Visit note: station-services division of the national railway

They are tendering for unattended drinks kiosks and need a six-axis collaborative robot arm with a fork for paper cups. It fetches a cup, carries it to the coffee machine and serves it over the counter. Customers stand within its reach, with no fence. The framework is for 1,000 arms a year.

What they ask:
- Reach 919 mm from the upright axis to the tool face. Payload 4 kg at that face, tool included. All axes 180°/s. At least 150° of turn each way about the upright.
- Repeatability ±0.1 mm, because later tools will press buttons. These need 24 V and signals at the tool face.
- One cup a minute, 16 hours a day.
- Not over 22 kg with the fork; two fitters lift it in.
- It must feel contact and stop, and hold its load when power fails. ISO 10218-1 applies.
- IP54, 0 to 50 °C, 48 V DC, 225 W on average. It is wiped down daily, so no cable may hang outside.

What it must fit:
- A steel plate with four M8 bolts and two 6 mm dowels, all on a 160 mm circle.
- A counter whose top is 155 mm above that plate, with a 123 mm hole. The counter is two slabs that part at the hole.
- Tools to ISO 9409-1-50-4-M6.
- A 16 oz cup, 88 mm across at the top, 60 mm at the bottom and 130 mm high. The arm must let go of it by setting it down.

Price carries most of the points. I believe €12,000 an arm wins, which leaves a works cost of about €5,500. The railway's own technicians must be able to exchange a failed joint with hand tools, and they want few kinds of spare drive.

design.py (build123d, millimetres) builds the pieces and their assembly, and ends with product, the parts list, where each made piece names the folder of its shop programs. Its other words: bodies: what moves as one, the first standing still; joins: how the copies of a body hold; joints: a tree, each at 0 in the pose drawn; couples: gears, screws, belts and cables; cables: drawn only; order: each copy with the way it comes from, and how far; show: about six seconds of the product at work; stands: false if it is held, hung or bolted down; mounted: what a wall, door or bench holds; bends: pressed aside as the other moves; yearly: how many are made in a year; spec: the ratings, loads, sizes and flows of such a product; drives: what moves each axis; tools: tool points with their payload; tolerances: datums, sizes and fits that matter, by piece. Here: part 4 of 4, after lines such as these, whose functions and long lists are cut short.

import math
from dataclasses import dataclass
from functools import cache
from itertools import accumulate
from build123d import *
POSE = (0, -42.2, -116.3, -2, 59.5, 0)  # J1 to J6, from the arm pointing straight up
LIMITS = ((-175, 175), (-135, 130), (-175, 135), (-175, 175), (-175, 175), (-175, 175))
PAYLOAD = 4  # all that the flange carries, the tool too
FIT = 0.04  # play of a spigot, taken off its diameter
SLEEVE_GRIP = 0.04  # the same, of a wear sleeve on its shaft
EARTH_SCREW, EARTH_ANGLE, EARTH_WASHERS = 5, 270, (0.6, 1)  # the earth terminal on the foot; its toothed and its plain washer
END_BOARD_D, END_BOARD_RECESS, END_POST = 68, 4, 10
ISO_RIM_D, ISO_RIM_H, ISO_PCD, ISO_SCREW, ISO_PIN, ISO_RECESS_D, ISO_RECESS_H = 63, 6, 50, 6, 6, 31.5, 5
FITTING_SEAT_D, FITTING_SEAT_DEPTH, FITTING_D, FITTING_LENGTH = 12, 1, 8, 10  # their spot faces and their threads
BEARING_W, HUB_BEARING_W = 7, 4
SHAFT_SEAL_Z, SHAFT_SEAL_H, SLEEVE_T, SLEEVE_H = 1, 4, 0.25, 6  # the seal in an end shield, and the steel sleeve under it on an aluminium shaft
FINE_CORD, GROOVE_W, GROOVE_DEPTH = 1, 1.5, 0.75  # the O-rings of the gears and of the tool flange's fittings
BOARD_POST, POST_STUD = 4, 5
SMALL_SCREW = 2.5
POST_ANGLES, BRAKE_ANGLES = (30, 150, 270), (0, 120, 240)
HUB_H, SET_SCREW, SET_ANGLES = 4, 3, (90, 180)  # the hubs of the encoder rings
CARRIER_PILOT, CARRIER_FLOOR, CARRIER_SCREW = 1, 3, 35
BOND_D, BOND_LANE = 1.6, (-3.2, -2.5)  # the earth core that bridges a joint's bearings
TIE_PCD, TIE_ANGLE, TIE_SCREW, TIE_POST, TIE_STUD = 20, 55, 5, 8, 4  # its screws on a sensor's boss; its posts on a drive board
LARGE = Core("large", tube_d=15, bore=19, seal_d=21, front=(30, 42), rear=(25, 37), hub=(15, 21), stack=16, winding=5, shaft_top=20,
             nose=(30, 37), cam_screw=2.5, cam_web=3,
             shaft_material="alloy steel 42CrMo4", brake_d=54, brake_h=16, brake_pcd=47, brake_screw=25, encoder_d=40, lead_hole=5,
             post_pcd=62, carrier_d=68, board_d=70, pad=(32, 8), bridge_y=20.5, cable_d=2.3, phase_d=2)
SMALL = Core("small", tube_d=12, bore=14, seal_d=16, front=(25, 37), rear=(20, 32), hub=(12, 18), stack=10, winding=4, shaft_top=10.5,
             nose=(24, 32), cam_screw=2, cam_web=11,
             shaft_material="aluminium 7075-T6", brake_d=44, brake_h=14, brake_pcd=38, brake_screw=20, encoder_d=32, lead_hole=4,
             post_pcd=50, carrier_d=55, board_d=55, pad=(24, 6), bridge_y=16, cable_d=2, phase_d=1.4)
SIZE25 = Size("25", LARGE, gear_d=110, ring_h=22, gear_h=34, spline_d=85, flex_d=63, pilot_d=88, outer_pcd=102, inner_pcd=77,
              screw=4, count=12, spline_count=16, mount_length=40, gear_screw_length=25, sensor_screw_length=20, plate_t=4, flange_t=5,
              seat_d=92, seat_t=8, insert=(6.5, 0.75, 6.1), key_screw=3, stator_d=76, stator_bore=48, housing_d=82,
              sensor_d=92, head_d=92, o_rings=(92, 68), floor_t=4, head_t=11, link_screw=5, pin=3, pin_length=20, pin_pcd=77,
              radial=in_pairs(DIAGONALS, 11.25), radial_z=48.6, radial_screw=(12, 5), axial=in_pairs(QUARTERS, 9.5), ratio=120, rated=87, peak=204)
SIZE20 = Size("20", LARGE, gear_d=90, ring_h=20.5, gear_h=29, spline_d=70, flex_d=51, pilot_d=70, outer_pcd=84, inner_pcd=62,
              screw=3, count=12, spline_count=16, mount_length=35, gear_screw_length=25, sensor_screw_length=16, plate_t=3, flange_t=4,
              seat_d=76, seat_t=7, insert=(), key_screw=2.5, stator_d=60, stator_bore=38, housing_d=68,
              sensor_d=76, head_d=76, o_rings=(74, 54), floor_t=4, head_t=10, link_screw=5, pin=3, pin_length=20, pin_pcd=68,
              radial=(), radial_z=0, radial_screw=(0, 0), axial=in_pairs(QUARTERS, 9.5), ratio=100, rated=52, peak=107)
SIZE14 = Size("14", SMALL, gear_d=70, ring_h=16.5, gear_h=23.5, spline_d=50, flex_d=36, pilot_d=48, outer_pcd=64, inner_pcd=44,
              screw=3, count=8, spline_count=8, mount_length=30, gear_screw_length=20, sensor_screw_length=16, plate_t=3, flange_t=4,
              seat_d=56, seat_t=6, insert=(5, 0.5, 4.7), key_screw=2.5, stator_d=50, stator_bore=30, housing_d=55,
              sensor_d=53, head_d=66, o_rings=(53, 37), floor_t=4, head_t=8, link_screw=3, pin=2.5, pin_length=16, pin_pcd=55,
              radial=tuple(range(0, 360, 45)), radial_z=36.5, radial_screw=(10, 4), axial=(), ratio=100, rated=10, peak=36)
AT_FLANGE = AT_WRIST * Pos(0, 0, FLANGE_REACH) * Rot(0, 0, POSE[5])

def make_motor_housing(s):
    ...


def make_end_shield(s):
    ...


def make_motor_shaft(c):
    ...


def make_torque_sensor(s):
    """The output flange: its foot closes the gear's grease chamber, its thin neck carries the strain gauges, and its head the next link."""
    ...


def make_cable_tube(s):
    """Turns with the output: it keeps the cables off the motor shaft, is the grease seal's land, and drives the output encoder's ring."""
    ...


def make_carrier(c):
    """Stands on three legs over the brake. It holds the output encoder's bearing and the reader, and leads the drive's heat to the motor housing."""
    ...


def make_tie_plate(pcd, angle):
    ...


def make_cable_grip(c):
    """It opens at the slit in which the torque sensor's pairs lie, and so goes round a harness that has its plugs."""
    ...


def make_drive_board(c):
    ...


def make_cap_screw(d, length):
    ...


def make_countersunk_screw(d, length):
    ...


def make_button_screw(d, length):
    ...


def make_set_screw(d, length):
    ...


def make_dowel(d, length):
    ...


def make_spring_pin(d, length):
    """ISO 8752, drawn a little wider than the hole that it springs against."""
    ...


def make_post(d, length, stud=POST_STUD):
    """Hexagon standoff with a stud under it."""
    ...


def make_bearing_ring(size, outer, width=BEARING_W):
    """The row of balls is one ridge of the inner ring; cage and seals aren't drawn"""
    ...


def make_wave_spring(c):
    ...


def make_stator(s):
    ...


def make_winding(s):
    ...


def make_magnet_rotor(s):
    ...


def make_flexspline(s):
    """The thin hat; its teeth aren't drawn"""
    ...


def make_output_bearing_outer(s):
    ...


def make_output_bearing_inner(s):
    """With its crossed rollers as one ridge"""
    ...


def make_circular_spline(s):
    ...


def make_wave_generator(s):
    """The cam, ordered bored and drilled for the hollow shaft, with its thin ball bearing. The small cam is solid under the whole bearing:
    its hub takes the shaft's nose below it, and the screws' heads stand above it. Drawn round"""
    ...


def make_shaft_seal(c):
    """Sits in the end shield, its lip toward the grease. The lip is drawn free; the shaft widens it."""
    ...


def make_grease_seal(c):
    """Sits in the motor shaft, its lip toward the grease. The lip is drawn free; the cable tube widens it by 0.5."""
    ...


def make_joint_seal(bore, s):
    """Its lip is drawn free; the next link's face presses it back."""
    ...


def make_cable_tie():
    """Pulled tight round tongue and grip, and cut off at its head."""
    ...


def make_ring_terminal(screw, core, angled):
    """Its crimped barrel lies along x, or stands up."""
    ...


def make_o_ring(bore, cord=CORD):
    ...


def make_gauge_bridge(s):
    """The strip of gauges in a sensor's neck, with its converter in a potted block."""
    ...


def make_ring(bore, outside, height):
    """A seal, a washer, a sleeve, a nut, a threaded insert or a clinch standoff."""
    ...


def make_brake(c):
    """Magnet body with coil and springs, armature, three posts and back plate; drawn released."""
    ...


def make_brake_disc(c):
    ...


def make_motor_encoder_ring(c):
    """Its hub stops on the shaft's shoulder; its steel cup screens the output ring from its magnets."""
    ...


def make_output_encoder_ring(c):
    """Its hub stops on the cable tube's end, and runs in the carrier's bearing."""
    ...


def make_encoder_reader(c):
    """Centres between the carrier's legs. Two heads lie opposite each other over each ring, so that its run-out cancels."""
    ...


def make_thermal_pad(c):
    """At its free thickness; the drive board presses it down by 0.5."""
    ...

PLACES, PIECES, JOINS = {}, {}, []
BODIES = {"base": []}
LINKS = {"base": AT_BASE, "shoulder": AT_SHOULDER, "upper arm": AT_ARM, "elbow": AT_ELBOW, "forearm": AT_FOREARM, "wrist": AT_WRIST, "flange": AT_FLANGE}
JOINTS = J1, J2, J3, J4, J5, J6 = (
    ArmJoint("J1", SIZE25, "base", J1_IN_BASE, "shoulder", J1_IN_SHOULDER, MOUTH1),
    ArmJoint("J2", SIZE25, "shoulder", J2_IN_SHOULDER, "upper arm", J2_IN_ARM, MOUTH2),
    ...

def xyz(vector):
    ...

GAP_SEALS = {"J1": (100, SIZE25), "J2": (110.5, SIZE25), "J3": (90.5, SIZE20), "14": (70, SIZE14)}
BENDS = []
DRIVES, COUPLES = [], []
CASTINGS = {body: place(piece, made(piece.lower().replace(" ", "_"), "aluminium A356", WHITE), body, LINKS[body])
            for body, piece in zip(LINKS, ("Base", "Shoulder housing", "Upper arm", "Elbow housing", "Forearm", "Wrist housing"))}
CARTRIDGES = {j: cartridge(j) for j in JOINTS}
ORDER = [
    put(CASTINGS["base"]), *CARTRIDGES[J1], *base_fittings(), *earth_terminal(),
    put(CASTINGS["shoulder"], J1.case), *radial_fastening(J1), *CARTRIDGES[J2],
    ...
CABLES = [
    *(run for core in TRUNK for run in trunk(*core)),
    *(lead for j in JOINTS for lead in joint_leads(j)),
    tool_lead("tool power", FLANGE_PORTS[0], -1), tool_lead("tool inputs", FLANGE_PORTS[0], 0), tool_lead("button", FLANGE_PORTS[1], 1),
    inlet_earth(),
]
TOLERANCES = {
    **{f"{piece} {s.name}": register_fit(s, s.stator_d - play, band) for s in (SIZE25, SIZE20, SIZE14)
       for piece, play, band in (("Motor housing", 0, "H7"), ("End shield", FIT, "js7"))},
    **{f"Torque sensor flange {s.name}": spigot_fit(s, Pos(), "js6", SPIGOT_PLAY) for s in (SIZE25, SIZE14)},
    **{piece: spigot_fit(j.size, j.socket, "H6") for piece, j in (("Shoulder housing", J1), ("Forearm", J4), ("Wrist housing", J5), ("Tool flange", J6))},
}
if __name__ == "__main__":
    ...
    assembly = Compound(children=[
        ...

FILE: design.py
        *[at * make_wave_generator(SIZE25) for at in PLACES["Wave generator 25"]],  # Wave generator 25
        *[at * make_torque_sensor(SIZE25) for at in PLACES["Torque sensor flange 25"]],  # Torque sensor flange 25
        *[at * make_gauge_bridge(SIZE25) for at in PLACES["Strain gauge bridge 25"]],  # Strain gauge bridge 25
        *[at * make_cable_tube(SIZE25) for at in PLACES["Cable tube 25"]],  # Cable tube 25
        *[at * make_o_ring(SIZE25.o_rings[0], FINE_CORD) for at in PLACES["Flexspline O-ring 25"]],  # Flexspline O-ring 25
        *[at * make_o_ring(SIZE25.o_rings[1], FINE_CORD) for at in PLACES["Circular spline O-ring 25"]],  # Circular spline O-ring 25
        *[at * make_cap_screw(SIZE25.screw, SIZE25.mount_length) for at in PLACES["Mounting screw 25, thread lock"]],  # Mounting screw 25, thread lock
        *[at * make_motor_housing(SIZE20) for at in PLACES["Motor housing 20"]],  # Motor housing 20
        *[at * make_end_shield(SIZE20) for at in PLACES["End shield 20"]],  # End shield 20
        *[at * make_stator(SIZE20) for at in PLACES["Stator 20"]],  # Stator 20
        *[at * make_winding(SIZE20) for at in PLACES["Stator winding 20"]],  # Stator winding 20
        *[at * make_magnet_rotor(SIZE20) for at in PLACES["Magnet rotor 20"]],  # Magnet rotor 20
        *[at * make_flexspline(SIZE20) for at in PLACES["Flexspline 20"]],  # Flexspline 20
        *[at * make_output_bearing_outer(SIZE20) for at in PLACES["Crossed roller outer ring 20"]],  # Crossed roller outer ring 20
        *[at * make_output_bearing_inner(SIZE20) for at in PLACES["Crossed roller inner ring 20"]],  # Crossed roller inner ring 20
        *[at * make_circular_spline(SIZE20) for at in PLACES["Circular spline 20"]],  # Circular spline 20
        *[at * make_wave_generator(SIZE20) for at in PLACES["Wave generator 20"]],  # Wave generator 20
        *[at * make_torque_sensor(SIZE20) for at in PLACES["Torque sensor flange 20"]],  # Torque sensor flange 20
        *[at * make_gauge_bridge(SIZE20) for at in PLACES["Strain gauge bridge 20"]],  # Strain gauge bridge 20
        *[at * make_cable_tube(SIZE20) for at in PLACES["Cable tube 20"]],  # Cable tube 20
        *[at * make_o_ring(SIZE20.o_rings[0], FINE_CORD) for at in PLACES["Flexspline O-ring 20"]],  # Flexspline O-ring 20
        *[at * make_o_ring(SIZE20.o_rings[1], FINE_CORD) for at in PLACES["Circular spline O-ring 20"]],  # Circular spline O-ring 20
        *[at * make_cap_screw(SIZE20.screw, SIZE20.mount_length) for at in PLACES["Mounting screw 20, thread lock"]],  # Mounting screw 20, thread lock
        *[at * make_motor_housing(SIZE14) for at in PLACES["Motor housing 14"]],  # Motor housing 14
        *[at * make_end_shield(SIZE14) for at in PLACES["End shield 14"]],  # End shield 14
        *[at * make_stator(SIZE14) for at in PLACES["Stator 14"]],  # Stator 14
        *[at * make_winding(SIZE14) for at in PLACES["Stator winding 14"]],  # Stator winding 14
        *[at * make_magnet_rotor(SIZE14) for at in PLACES["Magnet rotor 14"]],  # Magnet rotor 14
        *[at * make_flexspline(SIZE14) for at in PLACES["Flexspline 14"]],  # Flexspline 14
        *[at * make_output_bearing_outer(SIZE14) for at in PLACES["Crossed roller outer ring 14"]],  # Crossed roller outer ring 14
        *[at * make_output_bearing_inner(SIZE14) for at in PLACES["Crossed roller inner ring 14"]],  # Crossed roller inner ring 14
        *[at * make_circular_spline(SIZE14) for at in PLACES["Circular spline 14"]],  # Circular spline 14
        *[at * make_wave_generator(SIZE14) for at in PLACES["Wave generator 14"]],  # Wave generator 14
        *[at * make_torque_sensor(SIZE14) for at in PLACES["Torque sensor flange 14"]],  # Torque sensor flange 14
        *[at * make_gauge_bridge(SIZE14) for at in PLACES["Strain gauge bridge 14"]],  # Strain gauge bridge 14
        *[at * make_cable_tube(SIZE14) for at in PLACES["Cable tube 14"]],  # Cable tube 14
        *[at * make_o_ring(SIZE14.o_rings[0], FINE_CORD) for at in PLACES["Flexspline O-ring 14"]],  # Flexspline O-ring 14
        *[at * make_o_ring(SIZE14.o_rings[1], FINE_CORD) for at in PLACES["Circular spline O-ring 14"]],  # Circular spline O-ring 14
        *[at * make_cap_screw(SIZE14.screw, SIZE14.mount_length) for at in PLACES["Mounting screw 14, thread lock"]],  # Mounting screw 14, thread lock
        *[at * make_motor_shaft(LARGE) for at in PLACES["Motor shaft large"]],  # Motor shaft large
        *[at * make_wave_spring(LARGE) for at in PLACES["Wave spring large"]],  # Wave spring large
        *[at * make_shaft_seal(LARGE) for at in PLACES["Shaft seal large"]],  # Shaft seal large
        *[at * make_grease_seal(LARGE) for at in PLACES["Grease seal large"]],  # Grease seal large
        *[at * make_brake(LARGE) for at in PLACES["Brake large"]],  # Brake large
        *[at * make_brake_disc(LARGE) for at in PLACES["Brake disc large"]],  # Brake disc large
        *[at * make_brake(LARGE) for at in PLACES["Brake elbow"]],  # Brake elbow
        *[at * make_brake_disc(LARGE) for at in PLACES["Brake disc elbow"]],  # Brake disc elbow
        *[at * make_motor_encoder_ring(LARGE) for at in PLACES["Motor encoder ring large"]],  # Motor encoder ring large
        *[at * make_output_encoder_ring(LARGE) for at in PLACES["Output encoder ring large"]],  # Output encoder ring large
        *[at * make_encoder_reader(LARGE) for at in PLACES["Encoder reader large"]],  # Encoder reader large
        *[at * make_drive_board(LARGE) for at in PLACES["Drive board large"]],  # Drive board large
        *[at * make_tie_plate(LARGE.post_pcd, POST_ANGLES[0]) for at in PLACES["Tie plate large"]],  # Tie plate large
        *[at * make_cable_grip(LARGE) for at in PLACES["Cable grip large"]],  # Cable grip large
        *[at * make_bearing_ring(LARGE.front, outer=False) for at in PLACES["Front bearing inner ring large"]],  # Front bearing inner ring large
        *[at * make_bearing_ring(LARGE.front, outer=True) for at in PLACES["Front bearing outer ring large"]],  # Front bearing outer ring large
        *[at * make_bearing_ring(LARGE.rear, outer=False) for at in PLACES["Rear bearing inner ring large"]],  # Rear bearing inner ring large
        *[at * make_bearing_ring(LARGE.rear, outer=True) for at in PLACES["Rear bearing outer ring large"]],  # Rear bearing outer ring large
        *[at * make_bearing_ring(LARGE.hub, False, HUB_BEARING_W) for at in PLACES["Encoder bearing inner ring large"]],  # Encoder bearing inner ring large
        *[at * make_bearing_ring(LARGE.hub, True, HUB_BEARING_W) for at in PLACES["Encoder bearing outer ring large"]],  # Encoder bearing outer ring large
        *[at * make_carrier(LARGE) for at in PLACES["Carrier large"]],  # Carrier large
        *[at * make_thermal_pad(LARGE) for at in PLACES["Thermal pad large"]],  # Thermal pad large
        *[at * make_cap_screw(SMALL_SCREW, SIZE25.gear_screw_length) for at in PLACES["Gear screw large, thread lock"]],  # Gear screw large, thread lock
        *[at * make_cap_screw(SMALL_SCREW, LARGE.brake_screw) for at in PLACES["Brake screw large, thread lock"]],  # Brake screw large, thread lock
        *[at * make_spring_pin(SIZE25.pin, SIZE25.pin_length) for at in PLACES["Spring pin large"]],  # Spring pin large
        *[at * make_ring(SIZE25.screw, SIZE25.insert[0], SIZE25.seat_t) for at in PLACES["Threaded insert M4"]],  # Threaded insert M4
        *[at * make_motor_shaft(SMALL) for at in PLACES["Motor shaft small"]],  # Motor shaft small
        *[at * make_wave_spring(SMALL) for at in PLACES["Wave spring small"]],  # Wave spring small
        *[at * make_shaft_seal(SMALL) for at in PLACES["Shaft seal small"]],  # Shaft seal small
        *[at * make_grease_seal(SMALL) for at in PLACES["Grease seal small"]],  # Grease seal small
        *[at * make_brake(SMALL) for at in PLACES["Brake small"]],  # Brake small
        *[at * make_brake_disc(SMALL) for at in PLACES["Brake disc small"]],  # Brake disc small
        *[at * make_motor_encoder_ring(SMALL) for at in PLACES["Motor encoder ring small"]],  # Motor encoder ring small
        *[at * make_output_encoder_ring(SMALL) for at in PLACES["Output encoder ring small"]],  # Output encoder ring small
        *[at * make_encoder_reader(SMALL) for at in PLACES["Encoder reader small"]],  # Encoder reader small
        *[at * make_drive_board(SMALL) for at in PLACES["Drive board small"]],  # Drive board small
        *[at * make_tie_plate(SMALL.post_pcd, POST_ANGLES[0]) for at in PLACES["Tie plate small"]],  # Tie plate small
        *[at * make_cable_grip(SMALL) for at in PLACES["Cable grip small"]],  # Cable grip small
        *[at * make_bearing_ring(SMALL.front, outer=False) for at in PLACES["Front bearing inner ring small"]],  # Front bearing inner ring small
        *[at * make_bearing_ring(SMALL.front, outer=True) for at in PLACES["Front bearing outer ring small"]],  # Front bearing outer ring small
        *[at * make_bearing_ring(SMALL.rear, outer=False) for at in PLACES["Rear bearing inner ring small"]],  # Rear bearing inner ring small
        *[at * make_bearing_ring(SMALL.rear, outer=True) for at in PLACES["Rear bearing outer ring small"]],  # Rear bearing outer ring small
        *[at * make_bearing_ring(SMALL.hub, False, HUB_BEARING_W) for at in PLACES["Encoder bearing inner ring small"]],  # Encoder bearing inner ring small
        *[at * make_bearing_ring(SMALL.hub, True, HUB_BEARING_W) for at in PLACES["Encoder bearing outer ring small"]],  # Encoder bearing outer ring small
        *[at * make_carrier(SMALL) for at in PLACES["Carrier small"]],  # Carrier small
        *[at * make_thermal_pad(SMALL) for at in PLACES["Thermal pad small"]],  # Thermal pad small
        *[at * make_cap_screw(SMALL_SCREW, SIZE14.gear_screw_length) for at in PLACES["Gear screw small, thread lock"]],  # Gear screw small, thread lock
        *[at * make_cap_screw(SMALL_SCREW, SMALL.brake_screw) for at in PLACES["Brake screw small, thread lock"]],  # Brake screw small, thread lock
        *[at * make_spring_pin(SIZE14.pin, SIZE14.pin_length) for at in PLACES["Spring pin small"]],  # Spring pin small
        *[at * make_ring(SIZE14.screw, SIZE14.insert[0], SIZE14.seat_t) for at in PLACES["Threaded insert M3"]],  # Threaded insert M3
        *[at * make_joint_seal(*GAP_SEALS["J1"]) for at in PLACES["Joint seal J1"]],  # Joint seal J1
        *[at * make_joint_seal(*GAP_SEALS["J2"]) for at in PLACES["Joint seal J2"]],  # Joint seal J2
        *[at * make_joint_seal(*GAP_SEALS["J3"]) for at in PLACES["Joint seal J3"]],  # Joint seal J3
        *[at * make_joint_seal(*GAP_SEALS["14"]) for at in PLACES["Joint seal 14"]],  # Joint seal 14
        *[at * make_post(SMALL_SCREW, BOARD_POST) for at in PLACES["Standoff short"]],  # Standoff short
        *[at * make_post(3, END_POST) for at in PLACES["Cap standoff"]],  # Cap standoff
        *[at * make_dowel(ISO_PIN, 12) for at in PLACES["Tool dowel"]],  # Tool dowel
        *[at * make_ring(SMALL.nose[0] - FIT - SLEEVE_GRIP, SMALL.nose[0] + 2 * SLEEVE_T, SLEEVE_H) for at in PLACES["Wear sleeve"]],  # Wear sleeve
        *[at * make_tie_plate(TIE_PCD, TIE_ANGLE) for at in PLACES["Output tie plate"]],  # Output tie plate
        *[at * make_cable_tie() for at in PLACES["Cable tie"]],  # Cable tie
        *[at * make_post(SMALL_SCREW, TIE_POST, TIE_STUD) for at in PLACES["Tie plate standoff"]],  # Tie plate standoff
        *[at * make_cap_screw(SMALL_SCREW, TIE_SCREW) for at in PLACES["Tie plate screw, thread lock"]],  # Tie plate screw, thread lock
        *[at * make_ring_terminal(SMALL_SCREW, BOND_D, angled=False) for at in PLACES["Ring terminal"]],  # Ring terminal
        *[at * make_ring_terminal(SMALL_SCREW, BOND_D, angled=True) for at in PLACES["Angled ring terminal"]],  # Angled ring terminal
        *[at * make_ring_terminal(3, LARGE.cable_d, angled=True) for at in PLACES["Earth ring terminal"]],  # Earth ring terminal
        *[at * make_ring(EARTH_SCREW + 0.3, 2 * EARTH_SCREW, EARTH_WASHERS[0]) for at in PLACES["Earth toothed washer"]],  # Earth toothed washer
        *[at * make_ring(EARTH_SCREW + 0.3, 2 * EARTH_SCREW, EARTH_WASHERS[1]) for at in PLACES["Earth washer"]],  # Earth washer
        *[at * make_cap_screw(EARTH_SCREW, 10) for at in PLACES["Earth screw"]],  # Earth screw
        *[at * make_o_ring(FITTING_D, FINE_CORD) for at in PLACES["Fitting O-ring"]],  # Fitting O-ring
        *[at * make_cap_screw(LARGE.cam_screw, LARGE.cam_screw_length) for at in PLACES["Cam screw, thread lock"]],  # Cam screw, thread lock
        *[at * make_cap_screw(SMALL.cam_screw, SMALL.cam_screw_length) for at in PLACES["Wrist cam screw, thread lock"]],  # Wrist cam screw, thread lock
        *[at * make_cap_screw(SMALL_SCREW, 4) for at in PLACES["Board screw, thread lock"]],  # Board screw, thread lock
        *[at * make_cap_screw(3, 5) for at in PLACES["Key screw, thread lock"]],  # Key screw, thread lock
        *[at * make_cap_screw(SMALL_SCREW, CARRIER_SCREW) for at in PLACES["Carrier screw, thread lock"]],  # Carrier screw, thread lock
        *[at * make_set_screw(SMALL_SCREW, SET_SCREW) for at in PLACES["Hub set screw, thread lock"]],  # Hub set screw, thread lock
        *[at * make_cap_screw(4, 20) for at in PLACES["Output screw M4, thread lock"]],  # Output screw M4, thread lock
        *[at * make_cap_screw(3, 16) for at in PLACES["Output screw M3, thread lock"]],  # Output screw M3, thread lock
        *[at * make_cap_screw(5, 16) for at in PLACES["Arm screw, thread lock"]],  # Arm screw, thread lock
        *[at * make_cap_screw(3, 8) for at in PLACES["Cover screw, nylon patch"]],  # Cover screw, nylon patch
        *[at * make_cap_screw(ISO_SCREW, 12) for at in PLACES["Tool screw, thread lock"]],  # Tool screw, thread lock
        *[at * make_button_screw(SIZE25.link_screw, SIZE25.radial_screw[0]) for at in PLACES["Radial screw M5x12, thread lock"]],  # Radial screw M5x12, thread lock
        *[at * make_button_screw(SIZE14.link_screw, SIZE14.radial_screw[0]) for at in PLACES["Radial screw M3x10, thread lock"]],  # Radial screw M3x10, thread lock
        *[at * make_countersunk_screw(3, 8) for at in PLACES["Radial screw M3x8, thread lock"]],  # Radial screw M3x8, thread lock
        *[at * make_countersunk_screw(SMALL_SCREW, 6) for at in PLACES["Band screw, nylon patch"]],  # Band screw, nylon patch
        *[at * make_button_screw(3, 8) for at in PLACES["Plate screw, thread lock"]],  # Plate screw, thread lock
    ])

product = {
    "name": "Six-axis collaborative robot arm with cup fork",
    "yearly": 1000,
    "pieces": PIECES,
    "bodies": BODIES,
    "joins": JOINS,
    "joints": [
        *({"name": j.name, "type": "hinge", "on": parent, "moves": child, "at": xyz(j.case.position), "axis": xyz(j.case.z_axis.direction),
           "range": [round(limit - angle, 1) for limit in limits]}
          for j, parent, child, angle, limits in zip(JOINTS, LINKS, list(LINKS)[1:], POSE, LIMITS)),
        *({"name": j.rotor, "type": "hinge", "on": j.holder, "moves": j.rotor, "at": xyz(j.case.position), "axis": xyz(j.case.z_axis.direction)}
          for j in JOINTS),
    ],
    "bends": BENDS,
    "couples": COUPLES,
    # Stretched out level with the full payload, J2 holds 87 to 89 N m, about its gear's rated 87. J4 holds 10.1 N m, about its rated 10,
    # with the load's centre 30 mm off the flange; the load chart allows 4 kg to 30 mm and 3 kg to 100 mm. Speeding up draws on the
    # gears' limits: 140 and 14 N m on average, 204 and 36 at peak.
    "drives": DRIVES,
    "tools": [{"on": "Tool flange-1", "at": xyz(AT_FLANGE.position), "payload_kg": PAYLOAD}],
    "tolerances": TOLERANCES,
    "cables": CABLES,
    "order": ORDER,
    "show": [
        {"move": {"J2": 25, "J3": -10, "J5": -15}, "seconds": 0.8},
        {"move": {"J1": -175}, "seconds": 1.5},
        {"move": {"J2": -5, "J3": 40, "J5": -35}, "seconds": 0.8},
        {"move": {"J4": 35, "J6": -32}, "seconds": 0.5},
        {"move": {"J4": -35, "J6": 32}, "seconds": 0.7},
        {"move": {"J1": 0, "J2": 25, "J3": -10, "J4": 0, "J5": -15, "J6": 0}, "seconds": 1.5},
        {"move": {"J2": 0, "J3": 0, "J5": 0}, "seconds": 0.8},
    ],
    "stands": False,
    "mounted": ["Base-1"],
    "spec": {
        "grams": 17300,
        "volts": 48, "watts": 225, "ip": 54, "celsius": [0, 50],
        "mates": [["Tool flange-1", "PCD 50"], ["Base-1", "PCD 160"]],
    },
}
